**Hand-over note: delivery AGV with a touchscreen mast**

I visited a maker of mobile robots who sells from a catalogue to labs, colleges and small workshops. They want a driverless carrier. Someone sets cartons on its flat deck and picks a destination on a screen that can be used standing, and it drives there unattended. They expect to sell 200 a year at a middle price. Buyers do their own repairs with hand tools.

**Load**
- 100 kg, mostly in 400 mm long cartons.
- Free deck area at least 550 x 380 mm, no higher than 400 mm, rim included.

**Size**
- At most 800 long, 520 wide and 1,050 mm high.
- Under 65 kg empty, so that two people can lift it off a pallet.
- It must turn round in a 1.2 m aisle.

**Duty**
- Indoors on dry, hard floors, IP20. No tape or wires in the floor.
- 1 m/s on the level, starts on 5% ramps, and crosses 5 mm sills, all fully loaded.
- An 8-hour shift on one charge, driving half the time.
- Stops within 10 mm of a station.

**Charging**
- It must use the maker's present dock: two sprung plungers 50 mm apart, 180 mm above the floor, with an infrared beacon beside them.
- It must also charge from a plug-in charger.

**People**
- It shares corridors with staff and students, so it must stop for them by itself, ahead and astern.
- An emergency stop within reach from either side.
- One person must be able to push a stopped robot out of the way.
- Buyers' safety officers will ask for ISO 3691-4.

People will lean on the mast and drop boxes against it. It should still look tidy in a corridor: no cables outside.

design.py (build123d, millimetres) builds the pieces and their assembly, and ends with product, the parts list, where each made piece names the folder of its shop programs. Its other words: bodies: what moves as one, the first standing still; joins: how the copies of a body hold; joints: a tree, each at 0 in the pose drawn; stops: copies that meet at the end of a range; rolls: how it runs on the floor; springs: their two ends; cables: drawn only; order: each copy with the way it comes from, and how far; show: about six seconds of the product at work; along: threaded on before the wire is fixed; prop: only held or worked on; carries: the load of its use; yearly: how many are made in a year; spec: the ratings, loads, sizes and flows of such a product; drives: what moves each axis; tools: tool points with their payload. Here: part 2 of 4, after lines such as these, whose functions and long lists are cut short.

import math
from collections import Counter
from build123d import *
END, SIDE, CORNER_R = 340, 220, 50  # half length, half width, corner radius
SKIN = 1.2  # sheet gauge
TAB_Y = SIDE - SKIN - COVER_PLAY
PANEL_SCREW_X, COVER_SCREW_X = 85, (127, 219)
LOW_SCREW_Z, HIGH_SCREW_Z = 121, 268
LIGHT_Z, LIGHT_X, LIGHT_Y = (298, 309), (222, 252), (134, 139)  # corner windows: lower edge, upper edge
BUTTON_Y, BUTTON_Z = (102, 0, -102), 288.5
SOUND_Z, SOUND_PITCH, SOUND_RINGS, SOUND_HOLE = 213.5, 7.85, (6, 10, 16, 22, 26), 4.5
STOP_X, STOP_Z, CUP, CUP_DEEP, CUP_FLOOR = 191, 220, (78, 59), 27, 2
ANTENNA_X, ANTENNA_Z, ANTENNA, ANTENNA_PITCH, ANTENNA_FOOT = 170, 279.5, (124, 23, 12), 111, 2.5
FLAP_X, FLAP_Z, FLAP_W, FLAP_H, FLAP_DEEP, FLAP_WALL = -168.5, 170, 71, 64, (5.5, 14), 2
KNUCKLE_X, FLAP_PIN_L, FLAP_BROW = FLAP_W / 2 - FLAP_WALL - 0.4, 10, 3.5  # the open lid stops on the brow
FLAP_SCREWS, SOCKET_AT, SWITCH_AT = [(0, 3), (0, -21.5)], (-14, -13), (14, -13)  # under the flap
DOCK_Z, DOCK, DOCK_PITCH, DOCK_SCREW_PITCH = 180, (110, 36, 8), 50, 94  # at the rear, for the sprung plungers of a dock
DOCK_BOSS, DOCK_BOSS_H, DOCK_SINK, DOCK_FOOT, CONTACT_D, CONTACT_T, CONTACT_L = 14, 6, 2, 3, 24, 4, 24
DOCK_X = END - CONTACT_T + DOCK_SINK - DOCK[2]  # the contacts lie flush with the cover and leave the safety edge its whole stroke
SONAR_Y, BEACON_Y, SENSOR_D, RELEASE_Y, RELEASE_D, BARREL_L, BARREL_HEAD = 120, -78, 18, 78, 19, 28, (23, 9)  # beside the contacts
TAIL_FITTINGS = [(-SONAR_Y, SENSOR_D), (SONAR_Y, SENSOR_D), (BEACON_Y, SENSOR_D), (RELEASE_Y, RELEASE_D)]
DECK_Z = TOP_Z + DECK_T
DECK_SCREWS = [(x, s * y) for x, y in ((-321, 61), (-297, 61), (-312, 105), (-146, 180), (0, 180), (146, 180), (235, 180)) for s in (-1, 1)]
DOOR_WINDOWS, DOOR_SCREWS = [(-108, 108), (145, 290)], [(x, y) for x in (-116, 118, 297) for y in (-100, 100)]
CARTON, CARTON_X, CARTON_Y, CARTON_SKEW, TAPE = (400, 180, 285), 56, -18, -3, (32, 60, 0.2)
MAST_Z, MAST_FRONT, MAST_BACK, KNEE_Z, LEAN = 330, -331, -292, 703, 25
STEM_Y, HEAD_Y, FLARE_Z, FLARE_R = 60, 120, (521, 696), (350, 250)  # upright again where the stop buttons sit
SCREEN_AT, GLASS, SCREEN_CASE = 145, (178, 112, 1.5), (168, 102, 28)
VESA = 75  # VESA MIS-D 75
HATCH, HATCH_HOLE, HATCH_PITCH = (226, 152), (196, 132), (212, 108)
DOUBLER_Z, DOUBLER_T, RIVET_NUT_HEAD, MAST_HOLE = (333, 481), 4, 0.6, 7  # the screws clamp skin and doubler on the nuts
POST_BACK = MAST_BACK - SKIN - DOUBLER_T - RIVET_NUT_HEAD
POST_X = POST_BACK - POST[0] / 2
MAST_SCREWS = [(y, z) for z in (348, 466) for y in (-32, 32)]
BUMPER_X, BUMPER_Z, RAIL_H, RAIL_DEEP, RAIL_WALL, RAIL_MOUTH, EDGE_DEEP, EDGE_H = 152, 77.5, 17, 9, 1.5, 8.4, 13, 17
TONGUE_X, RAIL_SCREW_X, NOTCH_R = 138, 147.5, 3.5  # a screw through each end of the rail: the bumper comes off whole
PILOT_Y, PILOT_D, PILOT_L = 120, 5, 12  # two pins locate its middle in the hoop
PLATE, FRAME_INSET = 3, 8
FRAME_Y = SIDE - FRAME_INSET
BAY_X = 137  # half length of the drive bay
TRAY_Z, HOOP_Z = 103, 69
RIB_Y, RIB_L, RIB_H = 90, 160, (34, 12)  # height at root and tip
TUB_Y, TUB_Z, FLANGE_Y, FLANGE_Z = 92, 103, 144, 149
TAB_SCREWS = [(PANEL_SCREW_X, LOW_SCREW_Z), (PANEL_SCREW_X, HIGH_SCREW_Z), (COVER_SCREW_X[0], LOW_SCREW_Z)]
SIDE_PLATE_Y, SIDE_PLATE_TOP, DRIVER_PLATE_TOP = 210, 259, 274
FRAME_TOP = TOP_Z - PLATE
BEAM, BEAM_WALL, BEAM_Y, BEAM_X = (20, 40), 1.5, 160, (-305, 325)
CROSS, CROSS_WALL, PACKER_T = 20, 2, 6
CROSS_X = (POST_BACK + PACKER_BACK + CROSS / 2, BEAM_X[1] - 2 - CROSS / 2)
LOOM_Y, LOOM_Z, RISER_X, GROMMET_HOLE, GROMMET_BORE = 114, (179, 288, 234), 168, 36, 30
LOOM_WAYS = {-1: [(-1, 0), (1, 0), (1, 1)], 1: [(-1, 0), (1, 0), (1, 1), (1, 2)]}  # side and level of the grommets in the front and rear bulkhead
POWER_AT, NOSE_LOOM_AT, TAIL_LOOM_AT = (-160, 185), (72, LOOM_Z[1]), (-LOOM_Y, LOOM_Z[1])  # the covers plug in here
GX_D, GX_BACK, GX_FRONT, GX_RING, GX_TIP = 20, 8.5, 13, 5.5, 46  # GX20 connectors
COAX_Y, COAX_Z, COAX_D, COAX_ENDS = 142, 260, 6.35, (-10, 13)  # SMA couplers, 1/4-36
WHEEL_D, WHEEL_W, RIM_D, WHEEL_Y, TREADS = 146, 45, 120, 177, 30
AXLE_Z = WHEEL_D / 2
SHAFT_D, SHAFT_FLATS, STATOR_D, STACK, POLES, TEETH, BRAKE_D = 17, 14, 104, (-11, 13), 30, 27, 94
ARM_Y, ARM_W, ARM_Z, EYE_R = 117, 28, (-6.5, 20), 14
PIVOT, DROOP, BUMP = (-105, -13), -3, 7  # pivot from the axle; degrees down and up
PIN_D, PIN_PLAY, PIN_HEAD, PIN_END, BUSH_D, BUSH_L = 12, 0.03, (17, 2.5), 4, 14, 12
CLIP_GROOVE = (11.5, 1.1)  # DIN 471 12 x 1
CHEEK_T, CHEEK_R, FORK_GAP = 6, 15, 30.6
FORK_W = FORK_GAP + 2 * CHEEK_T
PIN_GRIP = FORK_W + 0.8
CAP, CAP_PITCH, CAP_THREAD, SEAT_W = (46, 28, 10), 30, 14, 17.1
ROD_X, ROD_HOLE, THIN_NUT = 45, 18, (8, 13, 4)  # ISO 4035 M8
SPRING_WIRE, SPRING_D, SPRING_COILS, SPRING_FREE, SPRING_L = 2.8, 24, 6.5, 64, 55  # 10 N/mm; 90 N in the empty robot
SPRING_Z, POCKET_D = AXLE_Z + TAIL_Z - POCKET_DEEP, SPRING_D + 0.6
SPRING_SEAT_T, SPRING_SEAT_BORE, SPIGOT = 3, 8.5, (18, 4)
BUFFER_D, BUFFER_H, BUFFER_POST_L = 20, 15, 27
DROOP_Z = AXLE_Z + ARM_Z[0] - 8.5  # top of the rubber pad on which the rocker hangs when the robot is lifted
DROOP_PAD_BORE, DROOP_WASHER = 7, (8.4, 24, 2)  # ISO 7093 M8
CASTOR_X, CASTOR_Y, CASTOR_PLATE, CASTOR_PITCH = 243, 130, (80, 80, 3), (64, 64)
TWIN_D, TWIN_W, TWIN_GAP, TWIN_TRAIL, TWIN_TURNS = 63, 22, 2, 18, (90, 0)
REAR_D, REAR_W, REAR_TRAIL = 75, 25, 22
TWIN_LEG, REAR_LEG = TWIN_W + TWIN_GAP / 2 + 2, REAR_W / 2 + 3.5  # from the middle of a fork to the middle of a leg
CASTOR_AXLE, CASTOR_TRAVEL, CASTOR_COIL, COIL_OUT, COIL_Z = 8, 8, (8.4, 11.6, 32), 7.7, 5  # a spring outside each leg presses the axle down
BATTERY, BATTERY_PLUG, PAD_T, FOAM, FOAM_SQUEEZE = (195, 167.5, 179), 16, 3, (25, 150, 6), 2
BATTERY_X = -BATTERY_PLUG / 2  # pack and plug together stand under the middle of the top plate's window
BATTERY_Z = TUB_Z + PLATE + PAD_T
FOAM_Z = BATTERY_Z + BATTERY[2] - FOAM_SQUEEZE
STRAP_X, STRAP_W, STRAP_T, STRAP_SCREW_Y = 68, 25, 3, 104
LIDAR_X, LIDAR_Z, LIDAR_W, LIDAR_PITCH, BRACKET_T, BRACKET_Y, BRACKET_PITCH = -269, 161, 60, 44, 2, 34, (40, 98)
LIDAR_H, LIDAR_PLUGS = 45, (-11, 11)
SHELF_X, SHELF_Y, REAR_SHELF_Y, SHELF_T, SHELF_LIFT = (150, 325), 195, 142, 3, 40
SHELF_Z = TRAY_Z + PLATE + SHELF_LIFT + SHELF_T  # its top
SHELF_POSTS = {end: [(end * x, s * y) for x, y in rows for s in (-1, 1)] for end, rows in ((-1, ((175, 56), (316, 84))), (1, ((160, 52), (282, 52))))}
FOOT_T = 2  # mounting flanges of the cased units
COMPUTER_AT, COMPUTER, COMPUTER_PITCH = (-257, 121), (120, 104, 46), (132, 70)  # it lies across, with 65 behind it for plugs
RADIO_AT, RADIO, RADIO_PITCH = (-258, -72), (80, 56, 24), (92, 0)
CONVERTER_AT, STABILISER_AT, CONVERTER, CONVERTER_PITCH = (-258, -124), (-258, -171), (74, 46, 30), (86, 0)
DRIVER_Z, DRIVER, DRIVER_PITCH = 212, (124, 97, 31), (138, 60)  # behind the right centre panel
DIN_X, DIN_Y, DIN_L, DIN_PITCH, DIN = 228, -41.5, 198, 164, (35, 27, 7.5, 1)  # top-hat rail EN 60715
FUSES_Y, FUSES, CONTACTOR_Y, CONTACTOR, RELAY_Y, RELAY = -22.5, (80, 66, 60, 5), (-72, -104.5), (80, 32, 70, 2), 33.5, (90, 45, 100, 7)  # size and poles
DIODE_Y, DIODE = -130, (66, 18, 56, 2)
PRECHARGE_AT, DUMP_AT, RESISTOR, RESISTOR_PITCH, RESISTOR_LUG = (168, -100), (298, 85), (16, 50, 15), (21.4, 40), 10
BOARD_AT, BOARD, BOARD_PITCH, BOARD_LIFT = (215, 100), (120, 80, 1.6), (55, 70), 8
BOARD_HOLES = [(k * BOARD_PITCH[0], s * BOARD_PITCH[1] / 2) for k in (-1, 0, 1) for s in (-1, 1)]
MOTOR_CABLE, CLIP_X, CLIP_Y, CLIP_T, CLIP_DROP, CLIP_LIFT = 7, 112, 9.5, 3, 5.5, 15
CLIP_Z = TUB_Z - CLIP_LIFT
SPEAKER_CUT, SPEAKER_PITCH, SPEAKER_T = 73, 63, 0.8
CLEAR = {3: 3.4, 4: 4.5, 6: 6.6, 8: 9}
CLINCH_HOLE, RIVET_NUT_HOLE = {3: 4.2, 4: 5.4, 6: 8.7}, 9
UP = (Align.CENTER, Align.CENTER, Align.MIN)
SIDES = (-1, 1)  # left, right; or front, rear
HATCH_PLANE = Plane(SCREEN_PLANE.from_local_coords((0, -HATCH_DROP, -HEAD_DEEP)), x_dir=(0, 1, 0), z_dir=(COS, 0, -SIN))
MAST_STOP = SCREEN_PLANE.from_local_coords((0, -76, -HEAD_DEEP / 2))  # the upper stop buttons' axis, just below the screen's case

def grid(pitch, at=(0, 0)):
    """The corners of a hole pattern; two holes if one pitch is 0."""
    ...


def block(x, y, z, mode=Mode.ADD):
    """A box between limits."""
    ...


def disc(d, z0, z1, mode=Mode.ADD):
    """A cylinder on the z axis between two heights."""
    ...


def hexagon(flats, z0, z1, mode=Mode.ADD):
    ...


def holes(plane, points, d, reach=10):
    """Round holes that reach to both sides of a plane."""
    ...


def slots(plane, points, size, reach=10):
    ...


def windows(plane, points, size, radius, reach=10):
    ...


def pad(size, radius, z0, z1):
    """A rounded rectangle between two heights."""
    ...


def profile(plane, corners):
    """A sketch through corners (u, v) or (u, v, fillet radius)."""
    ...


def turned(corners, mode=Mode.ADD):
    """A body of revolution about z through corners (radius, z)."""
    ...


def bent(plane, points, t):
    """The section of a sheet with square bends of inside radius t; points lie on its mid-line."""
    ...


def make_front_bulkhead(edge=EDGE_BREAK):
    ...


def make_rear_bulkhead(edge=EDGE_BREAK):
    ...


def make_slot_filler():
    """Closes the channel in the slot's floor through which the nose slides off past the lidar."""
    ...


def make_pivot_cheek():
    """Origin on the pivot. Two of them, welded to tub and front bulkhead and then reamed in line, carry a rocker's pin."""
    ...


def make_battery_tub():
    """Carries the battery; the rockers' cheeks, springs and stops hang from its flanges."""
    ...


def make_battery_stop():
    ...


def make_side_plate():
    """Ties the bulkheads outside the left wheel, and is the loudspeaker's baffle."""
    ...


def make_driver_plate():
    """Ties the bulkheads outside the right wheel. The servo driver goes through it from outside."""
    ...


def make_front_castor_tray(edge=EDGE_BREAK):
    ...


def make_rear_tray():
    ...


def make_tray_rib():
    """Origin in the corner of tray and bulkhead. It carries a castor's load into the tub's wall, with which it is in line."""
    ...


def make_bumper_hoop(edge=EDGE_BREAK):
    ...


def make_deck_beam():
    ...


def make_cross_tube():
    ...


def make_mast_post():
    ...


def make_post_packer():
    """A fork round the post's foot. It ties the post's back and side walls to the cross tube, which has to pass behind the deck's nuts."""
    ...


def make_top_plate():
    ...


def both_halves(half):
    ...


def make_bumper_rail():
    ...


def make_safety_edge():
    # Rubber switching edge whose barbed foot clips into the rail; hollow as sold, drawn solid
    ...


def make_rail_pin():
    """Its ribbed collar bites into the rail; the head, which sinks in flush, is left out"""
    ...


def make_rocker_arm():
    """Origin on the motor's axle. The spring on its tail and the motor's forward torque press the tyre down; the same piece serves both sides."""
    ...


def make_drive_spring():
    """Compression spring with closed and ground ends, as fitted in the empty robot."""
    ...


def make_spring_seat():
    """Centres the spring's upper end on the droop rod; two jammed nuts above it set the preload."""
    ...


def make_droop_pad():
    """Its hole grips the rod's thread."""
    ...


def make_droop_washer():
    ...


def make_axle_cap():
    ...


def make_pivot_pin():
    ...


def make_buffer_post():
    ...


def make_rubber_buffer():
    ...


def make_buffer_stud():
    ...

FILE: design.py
def make_pivot_bush():
    with BuildPart() as bush:
        turned([(PIN_D / 2, 1), (10, 1), (10, 0), (BUSH_D / 2, 0), (BUSH_D / 2, 1.6 - BUSH_L), (BUSH_D / 2 - 0.2, 1 - BUSH_L), (PIN_D / 2, 1 - BUSH_L)])
    return bush.part


def make_circlip():
    with BuildPart() as clip:
        with BuildSketch():
            Circle(CLIP_GROOVE[0] / 2 + 1.6)
            with Locations(*grid((6.8, 0), (0, -6.9))):
                Circle(1.7)
                Circle(0.85, mode=Mode.SUBTRACT)
            Circle(CLIP_GROOVE[0] / 2, mode=Mode.SUBTRACT)
            Rectangle(3.3, 10, align=(Align.CENTER, Align.MAX), mode=Mode.SUBTRACT)
        extrude(amount=1)
    return clip.part


# ---------------------------------------------------------------- hub motor: axis z, outer face up

SHAFT_END = ARM_Y - ARM_W / 2 - WHEEL_Y
SHAFT_COLLAR = SHAFT_END + ARM_W
BEARING_Z = (-19, 8)  # two 6003-2RS, 17 x 35 x 10


def make_drive_tyre():
    r, half = WHEEL_D / 2, WHEEL_W / 2
    with BuildPart() as tyre:
        turned([(RIM_D / 2, -half, 1), (r, -half, 4), (r, half, 4), (RIM_D / 2, half, 1)])
        with PolarLocations(r, TREADS):  # herringbone grooves beside a plain middle rib
            with Locations(*[Location((0, 0, s * 14), (s * 25, 0, 0)) for s in SIDES]):
                Box(5, 3.5, 22, mode=Mode.SUBTRACT)
    return tyre.part


def make_motor_shell():
    r, face = RIM_D / 2, WHEEL_W / 2
    with BuildPart() as shell:
        turned([(0, face + 1), (35, face + 1), (36, face), (r, face, 1.5), (r, -19), (r - 3, -19), (r - 3, 19.5), (34, 19.5), (34, 17), (21.5, 17),
                (21.5, 8), (17.5, 8), (17.5, 18), (15, 18), (15, 20), (0, 20)])
        with PolarLocations(27, 8, start_angle=-10):  # sunk screws
            disc(10, face - 3, face + 1, Mode.SUBTRACT)
            disc(7, face - 3, face - 0.5)
            disc(3, face - 2.5, face, Mode.SUBTRACT)
    return shell.part


def make_motor_cover():
    with BuildPart() as cover:
        turned([(15, -WHEEL_W / 2), (RIM_D / 2, -WHEEL_W / 2, 1.5), (RIM_D / 2, -19), (RIM_D / 2 - 3, -19), (RIM_D / 2 - 3, -17), (RIM_D / 2 - 6, -17),
                (RIM_D / 2 - 6, -19), (21.5, -19), (21.5, -9), (17.5, -9), (17.5, -19), (15, -19)])
        with PolarLocations(RIM_D / 2 - 5, 6):
            disc(5.5, -WHEEL_W / 2 - 1.6, -WHEEL_W / 2)
    return cover.part


def make_motor_rotor():
    """Back iron with its magnets."""
    with BuildPart() as rotor:
        disc(RIM_D - 6, *STACK)
        Hole(STATOR_D / 2 + 0.5)
        with PolarLocations(STATOR_D / 2, POLES):
            Box(4.6, 1.5, 40, mode=Mode.SUBTRACT)
    return rotor.part


def make_motor_stator():
    r = STATOR_D / 2
    with BuildPart() as stator:
        turned([(SHAFT_D / 2, -9), (11, -9), (11, -6), (16, -6), (16, -2), (31, -2), (31, STACK[0]), (r, STACK[0]), (r, STACK[1]), (31, STACK[1]), (31, 3), (11, 3), (11, 8), (SHAFT_D / 2, 8)])
        with BuildSketch():
            with PolarLocations(43, TEETH):
                Rectangle(12, 5)
            with PolarLocations(r - 1, TEETH):
                Rectangle(6, 2)
        extrude(amount=20, both=True, mode=Mode.SUBTRACT)
    return stator.part


def make_motor_winding():
    with BuildPart() as winding:
        for z, way in zip(STACK, SIDES):
            turned([(37, z), (49, z), (49, z + 3.5 * way, 2.5), (37, z + 3.5 * way, 2.5)])
        with Locations((0, 0, STACK[0])):
            with PolarLocations(43, TEETH):
                Box(11, 4.6, STACK[1] - STACK[0], align=UP)
    return winding.part


def make_motor_shaft():
    with BuildPart() as shaft:
        disc(SHAFT_D, SHAFT_END, 18)
        chamfer(shaft.edges().filter_by(GeomType.CIRCLE), 0.5)
        for side in SIDES:
            block((-SHAFT_D, SHAFT_D), (side * SHAFT_FLATS / 2, side * SHAFT_D), (SHAFT_END, SHAFT_COLLAR), Mode.SUBTRACT)
        disc(24, SHAFT_COLLAR, SHAFT_COLLAR + 3)
        disc(8.5, SHAFT_END, -4, Mode.SUBTRACT)  # cable way
    return shaft.part


def ring(inner, outer, z0, z1):
    with BuildPart() as piece:
        disc(outer, z0, z1)
        disc(inner, z0, z1, Mode.SUBTRACT)
    return piece.part


def make_bearing_inner_ring():
    # The balls are drawn as one ring on the inner race
    with BuildPart() as inner:
        turned([(SHAFT_D / 2, 0), (11.5, 0), (11.5, 2.5), (15.5, 2.5, 2.4), (15.5, 7.5, 2.4), (11.5, 7.5), (11.5, 10), (SHAFT_D / 2, 10)])
    return inner.part


def make_bearing_outer_ring():
    with BuildPart() as outer:
        turned([(17.5, 0), (11.6, 0), (11.6, 2.45), (15.55, 2.45, 2.45), (15.55, 7.55, 2.45), (11.6, 7.55), (11.6, 10), (17.5, 10)])
    return outer.part


def make_motor_seal():
    """Lip seal 17 x 30 x 3, drawn free: rim and lip press."""
    lip, face = SHAFT_D / 2 - 0.3, -WHEEL_W / 2
    with BuildPart() as seal:
        turned([(lip + 1.3, face), (15.2, face), (15.2, face + 3), (13.5, face + 3), (13.5, face + 1.2), (10.5, face + 1.2), (10, face + 3), (lip + 0.6, face + 3), (lip, face + 2.2)])
    return seal.part


def make_encoder_ring():
    return ring(43, 52, -12, -9)


def make_encoder_board():
    return ring(24, 58, -7.6, -6)


def make_brake_body():
    """Coil, springs and armature, fast on the shaft."""
    r = BRAKE_D / 2
    with BuildPart() as brake:
        turned([(SHAFT_D / 2, SHAFT_COLLAR + 3), (r, SHAFT_COLLAR + 3, 2), (r, -32), (r - 2, -32), (r - 2, -31), (r, -31), (r, -28), (SHAFT_D / 2, -28)])
    return brake.part


def make_brake_disc():
    return ring(62, BRAKE_D - 2, -27.7, -WHEEL_W / 2)


# ---------------------------------------------------------------- castors: origin on top of the plate, trailing to +x

def make_castor_plate():
    with BuildPart() as plate:
        pad(CASTOR_PLATE, 6, -CASTOR_PLATE[2], 0)
        holes(Plane.XY, grid(CASTOR_PITCH), CLEAR[6])
        turned([(0, -3), (19, -3), (23, -10), (5, -10), (5, -16.7), (8, -16.7), (7, -19), (0, -19)])  # upper race and king pin
    return plate.part


def castor_fork(d, leg, trail):
    """The axle slides in a slot in each leg; the ends of the slots are its stops."""
    axle = d / 2 - TRAY_Z
    ear = axle + COIL_Z + CASTOR_COIL[2]
    with BuildPart() as fork:
        extrude(bent(Plane.YZ, [(-leg, -TRAY_Z), (-leg, -15.1), (leg, -15.1), (leg, -TRAY_Z)], 3), amount=60, both=True)
        cheek = [(-24, -13), (-24, -25), (trail - 7, axle - 10, 8), (trail + 11, axle - 10, 8), (trail + 9, ear), (26, -13)]
        extrude(profile(Plane.XZ, cheek), amount=50, both=True, mode=Mode.INTERSECT)
        turned([(0, -10.1), (23, -10.1), (24, -13.6), (0, -13.6)])  # lower race
        disc(10.2, -20, 0, Mode.SUBTRACT)
        slots(Plane.XZ, [(trail, axle + CASTOR_TRAVEL / 2)], (CASTOR_AXLE + CASTOR_TRAVEL, CASTOR_AXLE + 0.2, 90), 50)
        for side in SIDES:  # ears with a spigot for each spring
            block((trail - 6, trail + 6), (side * leg, side * (leg + COIL_OUT)), (ear, ear + 3))
            with Locations((trail, side * (leg + COIL_OUT))):
                disc(12, ear, ear + 3)
                disc(8, ear - 3, ear)
    return fork.part


def castor_axle(leg):
    """Adds an axle along y with a spring seat on each end."""
    Cylinder(CASTOR_AXLE / 2, 2 * (leg + COIL_OUT), rotation=(90, 0, 0))
    with Locations(*grid((0, 2 * (leg + COIL_OUT)))):
        disc(12, -COIL_Z, COIL_Z)
        disc(8, COIL_Z, COIL_Z + 3)


def castor_spring():
    return ring(*CASTOR_COIL[:2], 0, CASTOR_COIL[2])


def castor_tread(d, width, edge):
    with BuildPart() as tread:
        turned([(d / 2 - 7, -width / 2), (d / 2, -width / 2, edge), (d / 2, width / 2, edge), (d / 2 - 7, width / 2), (d / 2 - 7, 4), (d / 2 - 5, 4), (d / 2 - 5, -4), (d / 2 - 7, -4)])
    return tread.part


def castor_hub(d, width, boss):
    r, half = d / 2 - 7, width / 2
    with BuildPart() as hub:
        turned(both_halves([(4.05, half + boss), (11, half + boss), (12, half - 3), (r - 4, half - 3), (r - 3, half), (r, half), (r, 4), (r + 2, 4)]))
    return hub.part


def make_front_castor_fork():
    return castor_fork(TWIN_D, TWIN_LEG, TWIN_TRAIL)


def make_front_castor_axle():
    with BuildPart() as axle:
        castor_axle(TWIN_LEG)
        Cylinder(8, 1, rotation=(90, 0, 0))  # spacer between the wheels
    return axle.part


def make_front_castor_tyre():
    return castor_tread(TWIN_D, TWIN_W, 2)


def make_front_castor_hub():
    return castor_hub(TWIN_D, TWIN_W, 0.4)


def make_rear_castor_fork():
    return castor_fork(REAR_D, REAR_LEG, REAR_TRAIL)


def make_rear_castor_axle():
    with BuildPart() as axle:
        castor_axle(REAR_LEG)
    return axle.part


def make_rear_castor_tyre():
    return castor_tread(REAR_D, REAR_W, 6)


def make_rear_castor_hub():
    return castor_hub(REAR_D, REAR_W, 1.9)


# ---------------------------------------------------------------- battery and electronics

def make_battery():
    with BuildPart() as battery:
        pad(BATTERY, 6, 0, BATTERY[2])
        fillet(battery.edges().group_by(Axis.Z)[-1], 3)
        windows(Plane.XY.offset(BATTERY[2]), grid((44, 0)), (26, 100), 8, 18)  # finger wells of the handle
        block((BATTERY[0] / 2, BATTERY[0] / 2 + BATTERY_PLUG), (-60, -12), (53, 90))  # 50 A plug, mouth to the left
        block((BATTERY[0] / 2, BATTERY[0] / 2 + 14), (30, 55), (64, 78))  # data plug, mouth to the right
    return battery.part


def make_battery_pad():
    with BuildPart() as mat:
        pad((BATTERY[0] - 4, BATTERY[1] - 3.5), 6, 0, PAD_T)
    return mat.part


def make_battery_strap():
    y, foot, top = BATTERY[1] / 2 + 0.75 + STRAP_T / 2, FLANGE_Z + PLATE + STRAP_T / 2, FOAM_Z + FOAM[2] + STRAP_T / 2
    toe = STRAP_SCREW_Y + 9
    with BuildPart() as strap:
        extrude(bent(Plane.YZ, [(-toe, foot), (-y, foot), (-y, top), (y, top), (y, foot), (toe, foot)], STRAP_T), amount=STRAP_W / 2, both=True)
        holes(Plane.XY.offset(foot), grid((0, 2 * STRAP_SCREW_Y)), 5.5)
    return strap.part


def make_strap_foam():
    with BuildPart() as foam:
        Box(*FOAM, align=UP)
    return foam.part


def make_cable_clip():
    """Grips both motor cables; hangs from z = 0."""
    with BuildPart() as clip:
        with BuildSketch(Plane.YZ):
            Rectangle(2 * CLIP_Y, CLIP_T, align=(Align.CENTER, Align.MAX))
            with Locations(*grid((2 * CLIP_Y, 0), (0, -CLIP_DROP))):
                Circle(MOTOR_CABLE / 2 + 1.5)
                Circle(MOTOR_CABLE / 2, mode=Mode.SUBTRACT)
                Rectangle(MOTOR_CABLE - 2, MOTOR_CABLE, align=(Align.CENTER, Align.MAX), mode=Mode.SUBTRACT)
        extrude(amount=6, both=True)
        Hole(CLEAR[4] / 2)
    return clip.part


def make_lidar_bracket():
    y, foot, top, toe = BRACKET_Y - BRACKET_T / 2, TRAY_Z - BRACKET_T / 2, LIDAR_Z - BRACKET_T / 2, BRACKET_PITCH[1] / 2 + 9
    with BuildPart() as bracket:
        extrude(bent(Plane.YZ, [(-toe, foot), (-y, foot), (-y, top), (y, top), (y, foot), (toe, foot)], BRACKET_T), amount=LIDAR_W / 2, both=True)
        holes(Plane.XY.offset(foot), grid(BRACKET_PITCH), 5.5)
        holes(Plane.XY.offset(top), grid((LIDAR_PITCH, LIDAR_PITCH)), CLEAR[3])
        windows(Plane.XY.offset(top), [(0, 0)], (20, 42), 8)
    return bracket.part


def make_lidar():
    with BuildPart() as lidar:
        pad((LIDAR_W, LIDAR_W), 5, 0, LIDAR_H)
        chamfer(lidar.edges().group_by(Axis.Z)[-1], 2)
        holes(Plane.XY, grid((LIDAR_PITCH, LIDAR_PITCH)), 3, 6)
        with Locations(*[(*p, LIDAR_H) for p in grid((LIDAR_PITCH, LIDAR_PITCH))]):  # sunk screws of its lid
            disc(7, -3, 0, Mode.SUBTRACT)
            disc(5, -3, -0.5)
            hexagon(2, -2, 0, Mode.SUBTRACT)
        windows(Plane.XY.offset(LIDAR_H), [(-LIDAR_W / 2, 0)], (9, 22), 1, 1)  # status window
        with Locations(*[(0, y) for y in LIDAR_PLUGS]):
            disc(12, -8, 0)  # M12 sockets, reached from below: supply with field outputs, and Ethernet
    return lidar.part


def make_lidar_window():
    with BuildPart() as window:
        turned([(0, LIDAR_H), (25, LIDAR_H), (28, 60), (28, 86, 4), (0, 86)])
    return window.part


FRONT_UNIT_SCREWS = grid(COMPUTER_PITCH[::-1], COMPUTER_AT) + grid(RADIO_PITCH, RADIO_AT) + grid(CONVERTER_PITCH, CONVERTER_AT) + grid(CONVERTER_PITCH, STABILISER_AT)
DIN_SCREWS = grid((0, DIN_PITCH), (DIN_X, DIN_Y))
RESISTOR_SCREWS = [p for at in (PRECHARGE_AT, DUMP_AT) for p in grid(RESISTOR_PITCH, at)[::3]]
BOARD_POSTS = [(BOARD_AT[0] + x, BOARD_AT[1] + y) for x, y in BOARD_HOLES]
SHELF_FACE = Plane.XY.offset(SHELF_Z)


def shelf_holes(end):
    windows(SHELF_FACE, [(end * SHELF_X[0], 0)], (70, 60), 12)  # cables rise here
    holes(SHELF_FACE, SHELF_POSTS[end], 5)


def make_front_shelf():
    near, far = (-x for x in SHELF_X)
    with BuildPart() as shelf:
        extrude(profile(SHELF_FACE, [(near, -SHELF_Y, 5), (far, -SHELF_Y, 20), (far, SHELF_Y, 20), (near, SHELF_Y, 5)]), amount=-SHELF_T)
        shelf_holes(-1)
        windows(SHELF_FACE, [(far, 0)], (200, 2 * BRACKET_Y + 16), 8)
        holes(SHELF_FACE, FRONT_UNIT_SCREWS, CLINCH_HOLE[4])
    return shelf.part


def make_rear_shelf():
    """Its upright flange carries dock contacts, rear sensors and brake release, which stay wired when the cover comes off."""
    z, x = SHELF_Z - SHELF_T / 2, DOCK_X - SHELF_T / 2
    flange = Plane.YZ.offset(x)
    with BuildPart() as shelf:
        extrude(bent(Plane.XZ, [(SHELF_X[0], z), (x, z), (x, DOCK_Z + DOCK[1] / 2)], SHELF_T), amount=REAR_SHELF_Y, both=True)
        shelf_holes(1)
        holes(SHELF_FACE, DIN_SCREWS, CLINCH_HOLE[4])
        holes(SHELF_FACE, BOARD_POSTS + RESISTOR_SCREWS, 3)
        holes(flange, grid((DOCK_PITCH, 0), (0, DOCK_Z)), DOCK_BOSS + 1)
        holes(flange, grid((DOCK_SCREW_PITCH, 0), (0, DOCK_Z)), CLINCH_HOLE[3])
        for y, d in TAIL_FITTINGS:
            holes(flange, [(y, DOCK_Z)], d + 0.3)
    return shelf.part


def case(size, pitch, fins):
    """Adds a unit's case on its mounting flange, with cooling grooves on top."""
    length, width, height = size
    pad((pitch[0] + 12, width), 3, 0, FOOT_T)
    pad(size, 3, FOOT_T, height)
    holes(Plane.XY, grid(pitch), CLEAR[4])
    if fins:
        with Locations((0, 0, height)):
            with GridLocations(0, 7.5, 1, fins):
                Box(length, 4, 12, mode=Mode.SUBTRACT)


COMPUTER_PORTS = {"supply": (-47, 12), "lidar": (-47, 28), "radio": (-27, 12), "can": (-27, 28), "screen": (-7, 28), "sound": (13, 28), "service": (33, 12)}
DRIVER_PORTS = {**{name: (20 * k - 50, 38) for k, name in enumerate(("can", "resistor", "right motor", "left motor", "plus", "minus"))},
                **{name: (20 * k - 30, -38) for k, name in enumerate(("logic", "brake out", "brake in", "ready", "encoders"))}}
RELAY_PORTS = ("supply", "stops", "mirrors", "front edge", "lidar", "field select", "encoders", "coils", "rear edge", "rear field", "key", "board", "driver", "brakes")
BOARD_PORTS = {"supply": (40, -31), "relay": (16, -31), "driver": (-20, -31), "computer": (-38, -31), "battery": (-48, -16),
               "buttons": (-26, 31), "front lights": (14, 31), "rear lights": (28, 31), "charger": (-45, 31), "beacon": (-54, 6)}
PORT, PORT_DEEP = (14, 10), 3


def make_computer():
    with BuildPart() as computer:
        case(COMPUTER, COMPUTER_PITCH, 13)
        windows(Plane.XZ.offset(COMPUTER[1] / 2), COMPUTER_PORTS.values(), PORT, 1, PORT_DEEP)
    return computer.part


def make_radio():
    with BuildPart() as radio:
        case(RADIO, RADIO_PITCH, 0)
        windows(Plane.YZ.offset(RADIO[0] / 2), [(18, 13)], PORT, 1, PORT_DEEP)
        holes(Plane.YZ.offset(RADIO[0] / 2), [(4, 13), (-8, 13), (-19, 13)], 7, PORT_DEEP)
    return radio.part


def make_converter():
    with BuildPart() as converter:
        case(CONVERTER, CONVERTER_PITCH, 5)
        windows(Plane.YZ.offset(CONVERTER[0] / 2), [(0, 13)], (36, 10), 1, PORT_DEEP)
    return converter.part


def make_servo_driver():
    with BuildPart() as driver:
        case(DRIVER, DRIVER_PITCH, 7)
        windows(Plane.XY.offset(DRIVER[2]), DRIVER_PORTS.values(), PORT, 1, PORT_DEEP)
    return driver.part


def make_din_rail():
    wide, base, high, t = DIN
    half = [(base / 2, 0), (base / 2, high - t), (wide / 2, high - t), (wide / 2, high), (base / 2 - t, high), (base / 2 - t, t)]
    with BuildPart() as rail:
        extrude(profile(Plane.XZ, half + [(-u, v) for u, v in half[::-1]]), amount=DIN_L / 2, both=True)
        holes(Plane.XY, grid((0, DIN_PITCH)), CLEAR[4])
    return rail.part


def terminals(size):
    """The places of a rail unit's terminals: the front row from the left, then the rear row."""
    length, width, _, poles = size
    return [(s * (length / 2 - 8), (k + 0.5 - poles / 2) * width / poles) for s in SIDES for k in range(poles)]


def rail_unit(size):
    """Switchgear that clips on the top-hat rail, whose top is z = 0; wires enter its two shoulders from above."""
    (length, width, high, poles), lip = size, DIN[0] / 2
    side = [(lip, 0), (lip, -DIN[3]), (lip - 0.6, -DIN[3]), (lip + 0.5, -4), (length / 2, -4), (length / 2, high - 18, 2), (22.5, high - 18), (22.5, high, 2)]
    with BuildPart() as unit:
        extrude(profile(Plane.XZ, side + [(-c[0], *c[1:]) for c in side[::-1]]), amount=width / 2, both=True)
        holes(Plane.XY.offset(high - 18), terminals(size), min(width / poles - 1, 10), PORT_DEEP)
    return unit.part


def make_fuse_block():
    return rail_unit(FUSES)


def make_contactor():
    return rail_unit(CONTACTOR)


def make_charge_diode():
    return rail_unit(DIODE)


def make_safety_relay():
    return rail_unit(RELAY)


def make_resistor():
    """Wire-wound, in an aluminium case with two feet and a lug at each end."""
    with BuildPart() as resistor:
        Box(*RESISTOR, align=UP)
        chamfer(resistor.edges().filter_by(Axis.Y).group_by(Axis.Z)[-1], 3)
        with Locations((0, 0, RESISTOR[2] / 2)):
            Cylinder(1.5, RESISTOR[1] + 2 * RESISTOR_LUG, rotation=(90, 0, 0))
        with Locations(*grid(RESISTOR_PITCH)[::3]):
            Box(8, 10, FOOT_T, align=UP)
            disc(6.4, FOOT_T, RESISTOR[2], Mode.SUBTRACT)
            Hole(CLEAR[3] / 2)
    return resistor.part


def make_cover_socket():
    """GX20; the panel's back is z = 0. Pins and key are left out"""
    r = GX_D / 2
    with BuildPart() as socket:
        turned([(0, -GX_BACK), (r, -GX_BACK), (r, -2.5), (r + 2, -2.5), (r + 2, 0), (r, 0), (r, GX_FRONT), (r - 1.5, GX_FRONT), (r - 1.5, 0.5), (0, 0.5)])
    return socket.part


def make_cover_plug():
    """GX20, with its screwed ring and cable clamp in one"""
    r = GX_D / 2
    with BuildPart() as plug:
        turned([(0, 1), (7.8, 1), (8.35, 1.6), (8.35, GX_FRONT), (r, GX_FRONT), (r, GX_RING), (11.75, GX_RING), (11.75, 17), (10.5, 17), (10.5, 34), (7, 38), (7, GX_TIP), (0, GX_TIP)])
    return plug.part


def make_antenna_coupler():
    with BuildPart() as coupler:
        disc(COAX_D, *COAX_ENDS)
        hexagon(9.5, -2.5, 0)
    return coupler.part


def make_control_board():
    # Drawn without its parts and sockets
    with BuildPart() as board:
        pad(BOARD, 3, 0, BOARD[2])
        holes(Plane.XY, BOARD_HOLES, 3.2)
    return board.part


def make_loudspeaker():
    r = SPEAKER_CUT / 2 - 0.6
    with BuildPart() as speaker:
        pad((78, 78), 10, 0, SPEAKER_T)
        turned([(0, 0), (r, 0), (28, -20), (25, -20), (25, -34), (0, -34)])
        turned([(0, 2), (r - 3, 2), (r - 3, 0), (10, -16), (0, -13)], Mode.SUBTRACT)  # cone and dust cap
        holes(Plane.XY, grid((SPEAKER_PITCH, SPEAKER_PITCH)), 4)
    return speaker.part


def make_grommet():
    r, half = GROMMET_HOLE / 2, PLATE / 2
    with BuildPart() as eye:
        turned(both_halves([(GROMMET_BORE / 2, half + 1.5, 1), (r + 2.5, half + 1.5, 1), (r + 2.5, half), (r, half)]))
    return eye.part


# ---------------------------------------------------------------- panel fittings: the panel's face is z = 0

def make_touchscreen():
    with BuildPart() as screen:
        pad(GLASS, 4, 0, GLASS[2])
        pad(SCREEN_CASE, 3, -SCREEN_CASE[2], 0)
        holes(Plane.XY.offset(-SCREEN_CASE[2]), grid((VESA, VESA)), 4, 8)
        windows(Plane.XZ.offset(SCREEN_CASE[1] / 2), [(0, -18)], PORT, 1, PORT_DEEP)
    return screen.part


def make_antenna():
    half, width, high = ANTENNA[0] / 2, ANTENNA[1], ANTENNA[2]
    with BuildPart() as antenna:
        extrude(profile(Plane.XZ, [(-half, 0), (half, 0), (half, 5, 2), (half - 11, high, 3), (11 - half, high, 3), (-half, 5, 2)]), amount=width / 2, both=True)
        fillet([e for f in antenna.faces().filter_by(Axis.Y) for e in f.edges() if e.center().Z > 1], 1.5)
        with Locations(*grid((ANTENNA_PITCH, 0))):
            disc(9, ANTENNA_FOOT, high, Mode.SUBTRACT)
            Hole(CLEAR[3] / 2)
        disc(8, -4, 0)  # lead-through
    return antenna.part


def make_stop_button_body():
    with BuildPart() as body:
        turned([(0, -13), (11, -13), (11, 0), (14.75, 0), (14.75, 14, 1.2), (9.1, 14), (9.1, 5), (0, 5)])
    return body.part


def make_stop_button_head():
    with BuildPart() as head:
        turned([(0, 10), (9, 10), (9, 19), (15.5, 19, 1), (15.5, 29), (20, 32), (20, 39, 2), (0, 39)])
        with BuildSketch(Plane.XY.offset(39)):  # moulded arrows: twist to release
            for angle in (95, 215, 335):
                with BuildLine(mode=Mode.PRIVATE):
                    arrow = CenterArc((0, 0), 14, angle, 95)
                SlotArc(arrow, 1.4)
        extrude(amount=-0.7, mode=Mode.SUBTRACT)
    return head.part


def make_stop_button_nut():
    with BuildPart() as nut:
        disc(29, -CUP_FLOOR - 6, -CUP_FLOOR)
        with PolarLocations(14.5, 12):
            Hole(1.4)
        Hole(11)
    return nut.part


def make_stop_button_contacts():
    with BuildPart() as contacts:
        pad((29.5, 29.5), 2, -19, -13)
        for side in SIDES:
            block((side * 0.15, side * 9.85), (-19, 19), (-47, -19))
        holes(Plane.XY.offset(-47), grid((10, 28)), 6, PORT_DEEP)
    return contacts.part

def make_push_button_body():
    with BuildPart() as body:
        turned([(0, -30), (10, -30), (10, -16), (11, -16), (11, 0), (12.5, 0), (12.5, 1.2), (11.5, 2.2), (9.5, 2.2), (9.5, 0.7), (7.1, 0.7), (7.1, -5), (0, -5)])
        with GridLocations(5.5, 0, 3, 1):
            block((-0.25, 0.25), (-1.4, 1.4), (-37, -30))
    return body.part


def make_push_button_cap():
    with BuildPart() as cap:
        turned([(0, -2), (7, -2), (7, 2.4, 0.3), (0, 2.4)])
    return cap.part


def make_light_ring():
    return ring(14.2, 19, 0.7, 2.2)


def make_charge_socket():
    with BuildPart() as socket:
        turned([(0, -16), (8, -16), (8, 0), (10, 0), (10, 2.5, 0.6), (6.5, 2.5), (6.5, -8), (0, -8)])
        with PolarLocations(3.5, 2):
            disc(2, -20, 0)
        block((-1, 1), (5.5, 7), (-8, 2))  # key
    return socket.part


def barrel(d):
    """Adds a threaded barrel with a head"""
    r, high = BARREL_HEAD[0] / 2, BARREL_HEAD[1]
    turned([(0, -BARREL_L), (d / 2 - 0.6, -BARREL_L), (d / 2, 0.6 - BARREL_L), (d / 2, 0), (r, 0), (r, high, 1), (0, high)])


def make_tail_sensor():
    with BuildPart() as sensor:
        barrel(SENSOR_D)
        disc(15, BARREL_HEAD[1] - 1, BARREL_HEAD[1], Mode.SUBTRACT)
    return sensor.part


def make_brake_release_switch():
    """Its key is out; the turning cylinder is left undrawn"""
    with BuildPart() as switch:
        barrel(RELEASE_D)
        block((-1, 1), (-4, 4), (0, BARREL_HEAD[1]), Mode.SUBTRACT)
    return switch.part


def make_main_switch():
    with BuildPart() as switch:
        pad((15, 21), 1, 0, 2)
        pad((12.8, 19), 0.5, -12.5, 0)
        for side in SIDES:  # snap wings
            extrude(profile(Plane.YZ, [(side * 9, -SKIN), (side * 10.1, -SKIN), (side * 9, -8)]), amount=3, both=True)
            block((-2.4, 2.4), (side * 3.1, side * 3.9), (-20, -12.5))
        extrude(profile(Plane.YZ, [(-7.5, 2), (7.5, 2), (7.5, 2.5), (0, 3), (-7.5, 5)]), amount=5, both=True)  # rocker, switched on
    return switch.part


def make_ring_terminal():
    with BuildPart() as terminal:
        disc(12, 0, 1)
        block((-3, 3), (0, 14), (0, 1))
        with Locations(Location((0, 17, 3), (90, 0, 0))):
            Cylinder(3, 12)
        Hole(3.2)
    return terminal.part


# ---------------------------------------------------------------- cargo and fasteners

def make_carton():
    with BuildPart() as carton:
        Box(*CARTON, align=UP)
        fillet(carton.edges(), 2)
        with Locations((0, 0, 3)):
            Box(*(size - 6 for size in CARTON), align=UP, mode=Mode.SUBTRACT)
    return carton.part


def make_carton_tape():
    (width, drop, t), x, z = TAPE, CARTON[0] / 2, CARTON[2]
    half = [(x, z, 2), (x, z - drop), (x + t, z - drop), (x + t, z + t, 2 + t)]
    with BuildPart() as tape:
        extrude(profile(Plane.XZ, half + [(-c[0], *c[1:]) for c in half[::-1]]), amount=width / 2, both=True)
    return tape.part


def button_screw(d, length):
    """ISO 7380."""
    with BuildPart() as screw:
        turned([(0, -length), (0.38 * d, -length), (d / 2, 0.12 * d - length), (d / 2, 0), (0.95 * d, 0), (0.95 * d, 0.08 * d), (0.6 * d, 0.55 * d, 0.45 * d), (0, 0.55 * d)])
        hexagon(0.63 * d, 0.2 * d, d, Mode.SUBTRACT)
    return screw.part


def cap_screw(length):
    """ISO 4762 M6."""
    with BuildPart() as screw:
        turned([(0, -length), (2.4, -length), (3, 0.6 - length), (3, 0), (5, 0), (5, 5.5), (4.5, 6), (0, 6)])
        hexagon(5, 2.7, 6, Mode.SUBTRACT)
    return screw.part


def make_deck_screw():
    """ISO 10642 M4 x 10."""
    with BuildPart() as screw:
        turned([(0, -10), (1.6, -10), (2, -9.6), (2, -2.48), (4.48, 0), (0, 0)])
        hexagon(2.5, -1.8, 0, Mode.SUBTRACT)
    return screw.part


def make_flap_pin():
    """Slotted spring pin ISO 8752 2 x 10, as fitted."""
    with BuildPart() as pin:
        disc(2, 0, FLAP_PIN_L)
        chamfer(pin.edges().filter_by(GeomType.CIRCLE), 0.2)
        Hole(0.6)
        block((-0.12, 0.12), (-2, 0), (0, FLAP_PIN_L), Mode.SUBTRACT)
    return pin.part


def hex_bolt(length):
    """ISO 4017 M8."""
    with BuildPart() as bolt:
        disc(8, -length, 0)
        chamfer(bolt.edges().sort_by(Axis.Z)[0], 0.6)
        hexagon(13, 0, 5.3)
    return bolt.part


def hex_nut(d, flats, high):
    with BuildPart() as nut:
        hexagon(flats, 0, high)
        Hole(d / 2)
    return nut.part


def clinch_nut(d, body, high):
    with BuildPart() as nut:
        disc(body, 0, high)
        disc(CLINCH_HOLE[d], -0.9, 0)
        Hole(d / 2)
    return nut.part


def make_rivet_nut():
    """Blind rivet nut M6 with a reduced head; its folded collar is left out"""
    r = RIVET_NUT_HOLE / 2
    with BuildPart() as nut:
        turned([(3, -13.9), (r - 0.4, -13.9), (r, -13.5), (r, 0), (4.95, 0), (4.95, RIVET_NUT_HEAD), (3.6, RIVET_NUT_HEAD), (3.6, -7.4), (3, -7.4)])
    return nut.part


def lock_nut():
    """ISO 7040 M8."""
    with BuildPart() as nut:
        hexagon(13, 0, 6.8)
        turned([(0, 6.8), (6.1, 6.8), (6.1, 9.2, 0.9), (0, 9.2)])
        Hole(4)
    return nut.part


def standoff(d, flats, high):
    with BuildPart() as post:
        hexagon(flats, 0, high)
        disc(d, -2 * d, 0)
        disc(d, high - 2 * d, high, Mode.SUBTRACT)
    return post.part


# ---------------------------------------------------------------- places

ABOVE, BELOW, AHEAD, BEHIND = (0, 0, 1), (0, 0, -1), (-1, 0, 0), (1, 0, 0)


def facing(point, way):
    """A place whose z points that way; on upright faces its y points up."""
    return Plane(point, x_dir=(1, 0, 0) if way[2] else (-way[1], way[0], 0), z_dir=way).location


def on_side(side, x, z, y=SIDE):
    return facing((x, side * y, z), (0, side, 0))


TRAYS = [(-1, "Front castor tray-1"), (1, "Rear tray-1")]
BULKHEADS = [(-1, "Front bulkhead-1"), (1, "Rear bulkhead-1")]
OVER = Rot(0, 180, 0)
INSIDE = Pos(0, 0, -SKIN) * OVER  # from a skin's outer face to its inner one
ENDS = [Rot(0, 0, 0), Rot(0, 0, 180)]  # front and rear, or left and right
MOTORS = [on_side(s, 0, AXLE_Z, WHEEL_Y) for s in SIDES]
ARMS = [Pos(0, s * ARM_Y, AXLE_Z) for s in SIDES]
PIVOTS = [arm * Pos(PIVOT[0], 0, PIVOT[1]) for arm in ARMS]
PINS = [pivot * facing((0, -s * FORK_W / 2, 0), (0, s, 0)) for pivot, s in zip(PIVOTS, SIDES)]
RODS = [Pos(ROD_X, s * ARM_Y, 0) for s in SIDES]
SPRINGS = [rod * Pos(0, 0, SPRING_Z) for rod in RODS]
DROOP_STOPS = [rod * facing((0, 0, DROOP_Z), BELOW) for rod in RODS]
BUFFERS = [Pos(0, s * ARM_Y, FLANGE_Z - BUFFER_POST_L) for s in SIDES]
CASTORS = [Pos(end * CASTOR_X, s * CASTOR_Y, TRAY_Z) for end in SIDES for s in SIDES]
FRONT_FORKS = [place * Rot(0, 0, turn) for place, turn in zip(CASTORS, TWIN_TURNS)]
FRONT_AXLES = [fork * Pos(TWIN_TRAIL, 0, TWIN_D / 2 - TRAY_Z) for fork in FRONT_FORKS]
REAR_AXLES = [fork * Pos(REAR_TRAIL, 0, REAR_D / 2 - TRAY_Z) for fork in CASTORS[2:]]
FRONT_COILS, REAR_COILS = ([axle * Pos(0, s * (leg + COIL_OUT), COIL_Z) for axle in axles for s in SIDES] for axles, leg in ((FRONT_AXLES, TWIN_LEG), (REAR_AXLES, REAR_LEG)))
FRONT_WHEELS = [axle * Pos(0, s * (TWIN_W + TWIN_GAP) / 2, 0) * Rot(90, 0, 0) for axle in FRONT_AXLES for s in SIDES]
REAR_WHEELS = [axle * Rot(90, 0, 0) for axle in REAR_AXLES]
CORNERS = [Pos(0, 0, sum(LIGHT_Z) / 2) * Rot(*turn) for turn in ((0, 0, 180), (0, 180, 0), (180, 0, 0), (0, 0, 0))]
BUTTONS = [facing((-END, y, BUTTON_Z), AHEAD) for y in BUTTON_Y]
CUPS = [on_side(s, STOP_X, STOP_Z) for s in SIDES]
STOPS = [cup * Pos(0, 0, -CUP_DEEP) for cup in CUPS]
MAST_STOPS = [on_side(s, MAST_STOP.X, MAST_STOP.Z, HEAD_Y) * Rot(0, 0, s * LEAN) for s in SIDES]
ANTENNAS = [on_side(s, ANTENNA_X, ANTENNA_Z) for s in SIDES]
FLAP = on_side(-1, FLAP_X, FLAP_Z)
DOCK_FACE = facing((DOCK_X, 0, DOCK_Z), BEHIND)
BARRELS = [DOCK_FACE * Pos(y, 0) for y, _ in TAIL_FITTINGS]
BEHIND_FLANGE = Pos(0, 0, -SHELF_T) * OVER
CONTACTS = [DOCK_FACE * Pos(*p) for p in grid((DOCK_PITCH, 0))]
FLAP_HOLES = [FLAP * Pos(*p) for p in FLAP_SCREWS]
ANTENNA_HOLES = [place * Pos(*p) for place in ANTENNAS for p in grid((ANTENNA_PITCH, 0))]
DOCK_HOLES = [DOCK_FACE * Pos(*p) for p in grid((DOCK_SCREW_PITCH, 0))]
HATCH_HOLES = [HATCH_PLANE.location * Pos(*p) for p in grid(HATCH_PITCH)]
CASTOR_HOLES = [place * Pos(*p) for place in CASTORS for p in grid(CASTOR_PITCH)]
RAIL_SEATS = [on_side(s, -RAIL_SCREW_X, BUMPER_Z, FRAME_Y + RAIL_WALL) for s in SIDES]
PILOTS = [facing((FRAME_INSET - END - RAIL_WALL, s * PILOT_Y, BUMPER_Z), AHEAD) for s in SIDES]
COVER_SOCKETS = [facing((end * BAY_X, *at), (end, 0, 0)) for end, at in ((-1, POWER_AT), (-1, NOSE_LOOM_AT), (1, TAIL_LOOM_AT))]
COUPLERS = [facing((BAY_X, s * COAX_Y, COAX_Z), BEHIND) for s in SIDES]
GROMMETS = [facing((end * (BAY_X + PLATE / 2), s * LOOM_Y, LOOM_Z[level]), BEHIND) for end in SIDES for s, level in LOOM_WAYS[end]]
GROMMETS += [Pos(end * RISER_X, 0, TRAY_Z + PLATE / 2) for end in SIDES]
SHELF_HOLES = [Pos(*p, SHELF_Z) for end in SIDES for p in SHELF_POSTS[end]]
DRIVER_SEAT = facing((0, SIDE_PLATE_Y + FOOT_T, DRIVER_Z), (0, -1, 0))
DIN_Z = SHELF_Z + DIN[2]
LIDAR = Pos(LIDAR_X, 0, LIDAR_Z)
SPEAKER = on_side(-1, 0, SOUND_Z, SIDE_PLATE_Y)
CARTONS = [Pos(CARTON_X, CARTON_Y, DECK_Z) * Rot(0, 0, CARTON_SKEW) * Pos(0, s * (CARTON[1] + 1) / 2) for s in SIDES]

SHEET_NUTS = [  # the M4 clinch nuts: their sheet and their place
    *[("Battery tub-1", facing((*p, FLANGE_Z), BELOW)) for p in grid((2 * STRAP_X, 2 * STRAP_SCREW_Y))],
    ("Battery tub-1", Pos(CLIP_X, 0, TUB_Z + PLATE)),
    *[(wall, on_side(s, end * x, z, TAB_Y - PLATE) * OVER) for end, wall in BULKHEADS for s in SIDES for x, z in TAB_SCREWS],
    *[(f"Bumper hoop-{k}", end * seat * Pos(0, 0, -RAIL_WALL - PLATE) * OVER) for k, end in enumerate(ENDS, 1) for seat in RAIL_SEATS],
    *[(tray, on_side(s, end * COVER_SCREW_X[1], LOW_SCREW_Z, TAB_Y - PLATE) * OVER) for end, tray in TRAYS for s in SIDES],
    *[(tray, facing((*p, TRAY_Z), BELOW)) for end, tray in TRAYS for p in SHELF_POSTS[end]],
    *[("Front castor tray-1", Pos(*p, TRAY_Z + PLATE)) for p in grid(BRACKET_PITCH, (LIDAR_X, 0))],
    *[("Top plate-1", facing((*p, FRAME_TOP), BELOW)) for p in DECK_SCREWS + DOOR_SCREWS],
    *[("Front shelf-1", facing((*p, SHELF_Z - SHELF_T), BELOW)) for p in FRONT_UNIT_SCREWS],
    *[("Rear shelf-1", facing((*p, SHELF_Z - SHELF_T), BELOW)) for p in DIN_SCREWS],
]


def each(piece, places):
    return [place * piece for place in places]


if __name__ == "__main__":
    m3, m4, light_ring = button_screw(3, 6), button_screw(4, 8), make_light_ring()
    assembly = Compound(children=[
        make_battery_tub(),  # Battery tub-1
        *each(make_battery_stop(), [Pos(BATTERY_X + s * (BATTERY[0] + PLATE + 2) / 2, 0, TUB_Z + PLATE) for s in SIDES]),  # Battery stop
        make_front_bulkhead(),  # Front bulkhead-1
        make_rear_bulkhead(),  # Rear bulkhead-1
        make_slot_filler(),  # Slot filler-1
        *each(make_pivot_cheek(), [pivot * Pos(0, s * (FORK_GAP + CHEEK_T) / 2, 0) for pivot in PIVOTS for s in SIDES]),  # Pivot cheek
        Pos(0, -SIDE_PLATE_Y, 0) * make_side_plate(),  # Side plate-1
        Pos(0, SIDE_PLATE_Y, 0) * make_driver_plate(),  # Driver plate-1
        make_front_castor_tray(),  # Front castor tray-1
        make_rear_tray(),  # Rear tray-1
        *each(make_tray_rib(), [turn * Pos(BAY_X + PLATE, s * RIB_Y, TRAY_Z + PLATE) for turn in ENDS[::-1] for s in SIDES]),  # Tray rib
        *each(make_bumper_hoop(), ENDS),  # Bumper hoop
        *each(make_deck_beam(), [Pos(0, s * BEAM_Y, FRAME_TOP - BEAM[1] / 2) for s in SIDES]),  # Deck beam
        *each(make_cross_tube(), [Pos(x, 0, FRAME_TOP - CROSS / 2) for x in CROSS_X]),  # Cross tube
        make_top_plate(),  # Top plate-1
        Pos(POST_X, 0, 0) * make_mast_post(),  # Mast post-1
        make_post_packer(),  # Post packer-1
        *each(make_rivet_nut(), [facing((POST_BACK, *p), BEHIND) for p in MAST_SCREWS]),  # Rivet nut
        *each(clinch_nut(4, 7.9, 2), [place for _, place in SHEET_NUTS]),  # Sheet nut
        *each(make_grommet(), GROMMETS),  # Grommet
        COVER_SOCKETS[0] * make_cover_socket(),  # Power socket-1
        COVER_SOCKETS[0] * make_cover_plug(),  # Power plug-1
        *each(make_cover_socket(), COVER_SOCKETS[1:]),  # Loom socket
        *each(make_cover_plug(), COVER_SOCKETS[1:]),  # Loom plug
        *each(hex_nut(GX_D, 23, 2), [place * Pos(0, 0, PLATE) for place in COVER_SOCKETS]),  # Socket nut
        *each(make_antenna_coupler(), COUPLERS),  # Antenna coupler
        *each(hex_nut(COAX_D, 8, 2), [place * Pos(0, 0, PLATE) for place in COUPLERS]),  # Coupler nut

        *each(make_pivot_pin(), PINS),  # Pivot pin
        *each(make_circlip(), [pin * Pos(0, 0, PIN_GRIP + 0.05) for pin in PINS]),  # Circlip
        *each(make_rocker_arm(), ARMS),  # Rocker arm
        *each(make_pivot_bush(), [pivot * on_side(s, 0, 0, ARM_W / 2) for pivot in PIVOTS for s in SIDES]),  # Pivot bush
        *each(make_axle_cap(), [arm * Pos(0, 0, -SHAFT_FLATS / 2) for arm in ARMS]),  # Axle cap
        *each(cap_screw(20), [arm * facing((*p, -SHAFT_FLATS / 2 - CAP[2]), BELOW) for arm in ARMS for p in grid((CAP_PITCH, 0))]),  # Axle screw, thread lock
        *each(hex_bolt(110), [rod * Pos(0, 0, FLANGE_Z + PLATE) for rod in RODS]),  # Droop rod
        *each(hex_nut(*THIN_NUT), [rod * Pos(0, 0, FLANGE_Z - THIN_NUT[2]) for rod in RODS]),  # Rod nut
        *each(hex_nut(*THIN_NUT), [spring * Pos(0, 0, SPRING_L + SPRING_SEAT_T + lift) for lift in (THIN_NUT[2], 0) for spring in SPRINGS]),  # Preload nut
        *each(make_spring_seat(), [spring * Pos(0, 0, SPRING_L) for spring in SPRINGS]),  # Spring seat
        *each(make_drive_spring(), SPRINGS),  # Drive spring
        *each(make_droop_pad(), DROOP_STOPS),  # Droop pad
        *each(make_droop_washer(), [stop * Pos(0, 0, PAD_T) for stop in DROOP_STOPS]),  # Droop washer
        *each(lock_nut(), [stop * Pos(0, 0, PAD_T + DROOP_WASHER[2]) for stop in DROOP_STOPS]),  # Droop nut
        *each(make_buffer_post(), BUFFERS),  # Buffer post
        *each(cap_screw(16), [post * Pos(0, 0, BUFFER_POST_L + PLATE) for post in BUFFERS]),  # Post screw, thread lock
        *each(make_buffer_stud(), BUFFERS),  # Buffer stud
        *each(make_rubber_buffer(), BUFFERS),  # Rubber buffer

        *each(make_motor_shaft(), MOTORS),  # Motor shaft
        *each(make_motor_stator(), MOTORS),  # Motor stator
        *each(make_motor_winding(), MOTORS),  # Motor winding
        *each(make_encoder_board(), MOTORS),  # Encoder board
        *each(make_brake_body(), MOTORS),  # Brake body
        *each(make_bearing_inner_ring(), [motor * Pos(0, 0, z) for motor in MOTORS for z in BEARING_Z]),  # Bearing inner ring
        *each(make_bearing_outer_ring(), [motor * Pos(0, 0, z) for motor in MOTORS for z in BEARING_Z]),  # Bearing outer ring
        *each(make_motor_rotor(), MOTORS),  # Motor rotor
        *each(make_motor_shell(), MOTORS),  # Motor shell
        *each(make_motor_cover(), MOTORS),  # Motor cover
        *each(make_motor_seal(), MOTORS),  # Motor seal
        *each(make_encoder_ring(), MOTORS),  # Encoder ring
        *each(make_brake_disc(), MOTORS),  # Brake disc
        *each(make_drive_tyre(), MOTORS),  # Drive tyre

        *each(make_castor_plate(), CASTORS[:2]),  # Front castor plate
        *each(make_front_castor_fork(), FRONT_FORKS),  # Front castor fork
        *each(make_front_castor_axle(), FRONT_AXLES),  # Front castor axle
        *each(castor_spring(), FRONT_COILS),  # Front castor spring
        *each(make_front_castor_hub(), FRONT_WHEELS),  # Front castor hub
        *each(make_front_castor_tyre(), FRONT_WHEELS),  # Front castor tyre
        *each(make_castor_plate(), CASTORS[2:]),  # Rear castor plate
        *each(make_rear_castor_fork(), CASTORS[2:]),  # Rear castor fork
        *each(make_rear_castor_axle(), REAR_AXLES),  # Rear castor axle
        *each(castor_spring(), REAR_COILS),  # Rear castor spring
        *each(make_rear_castor_hub(), REAR_WHEELS),  # Rear castor hub
        *each(make_rear_castor_tyre(), REAR_WHEELS),  # Rear castor tyre
        *each(clinch_nut(6, 11, 4), [hole * Pos(0, 0, PLATE) for hole in CASTOR_HOLES]),  # Castor nut
        *each(button_screw(6, 10), [hole * facing((0, 0, -CASTOR_PLATE[2]), BELOW) for hole in CASTOR_HOLES]),  # Castor screw, thread lock

        *each(make_bumper_rail(), ENDS),  # Bumper rail
        *each(m4, [end * seat for end in ENDS for seat in RAIL_SEATS]),  # Rail screw, thread lock
        *each(make_rail_pin(), [end * seat for end in ENDS for seat in PILOTS]),  # Rail pin
        *each(make_safety_edge(), ENDS),  # Safety edge

        Pos(BATTERY_X, 0, TUB_Z + PLATE) * make_battery_pad(),  # Battery pad-1
        Pos(BATTERY_X, 0, BATTERY_Z) * make_battery(),  # Battery-1
        *each(make_battery_strap(), [Pos(s * STRAP_X, 0, 0) for s in SIDES]),  # Battery strap
        *each(make_strap_foam(), [Pos(s * STRAP_X, 0, FOAM_Z) for s in SIDES]),  # Strap foam
        *each(button_screw(4, 10), [Pos(*p, FLANGE_Z + PLATE + STRAP_T) for p in grid((2 * STRAP_X, 2 * STRAP_SCREW_Y))]),  # Strap screw, thread lock
        *each(standoff(4, 7, SHELF_LIFT), [hole * Pos(0, 0, -SHELF_T - SHELF_LIFT) for hole in SHELF_HOLES]),  # Shelf standoff
        facing((CLIP_X, 0, TUB_Z), BELOW) * standoff(4, 7, CLIP_LIFT),  # Clip standoff-1
        Pos(CLIP_X, 0, CLIP_Z) * make_cable_clip(),  # Cable clip-1
        facing((CLIP_X, 0, CLIP_Z - CLIP_T), BELOW) * m4,  # Clip screw, thread lock-1
        make_front_shelf(),  # Front shelf-1
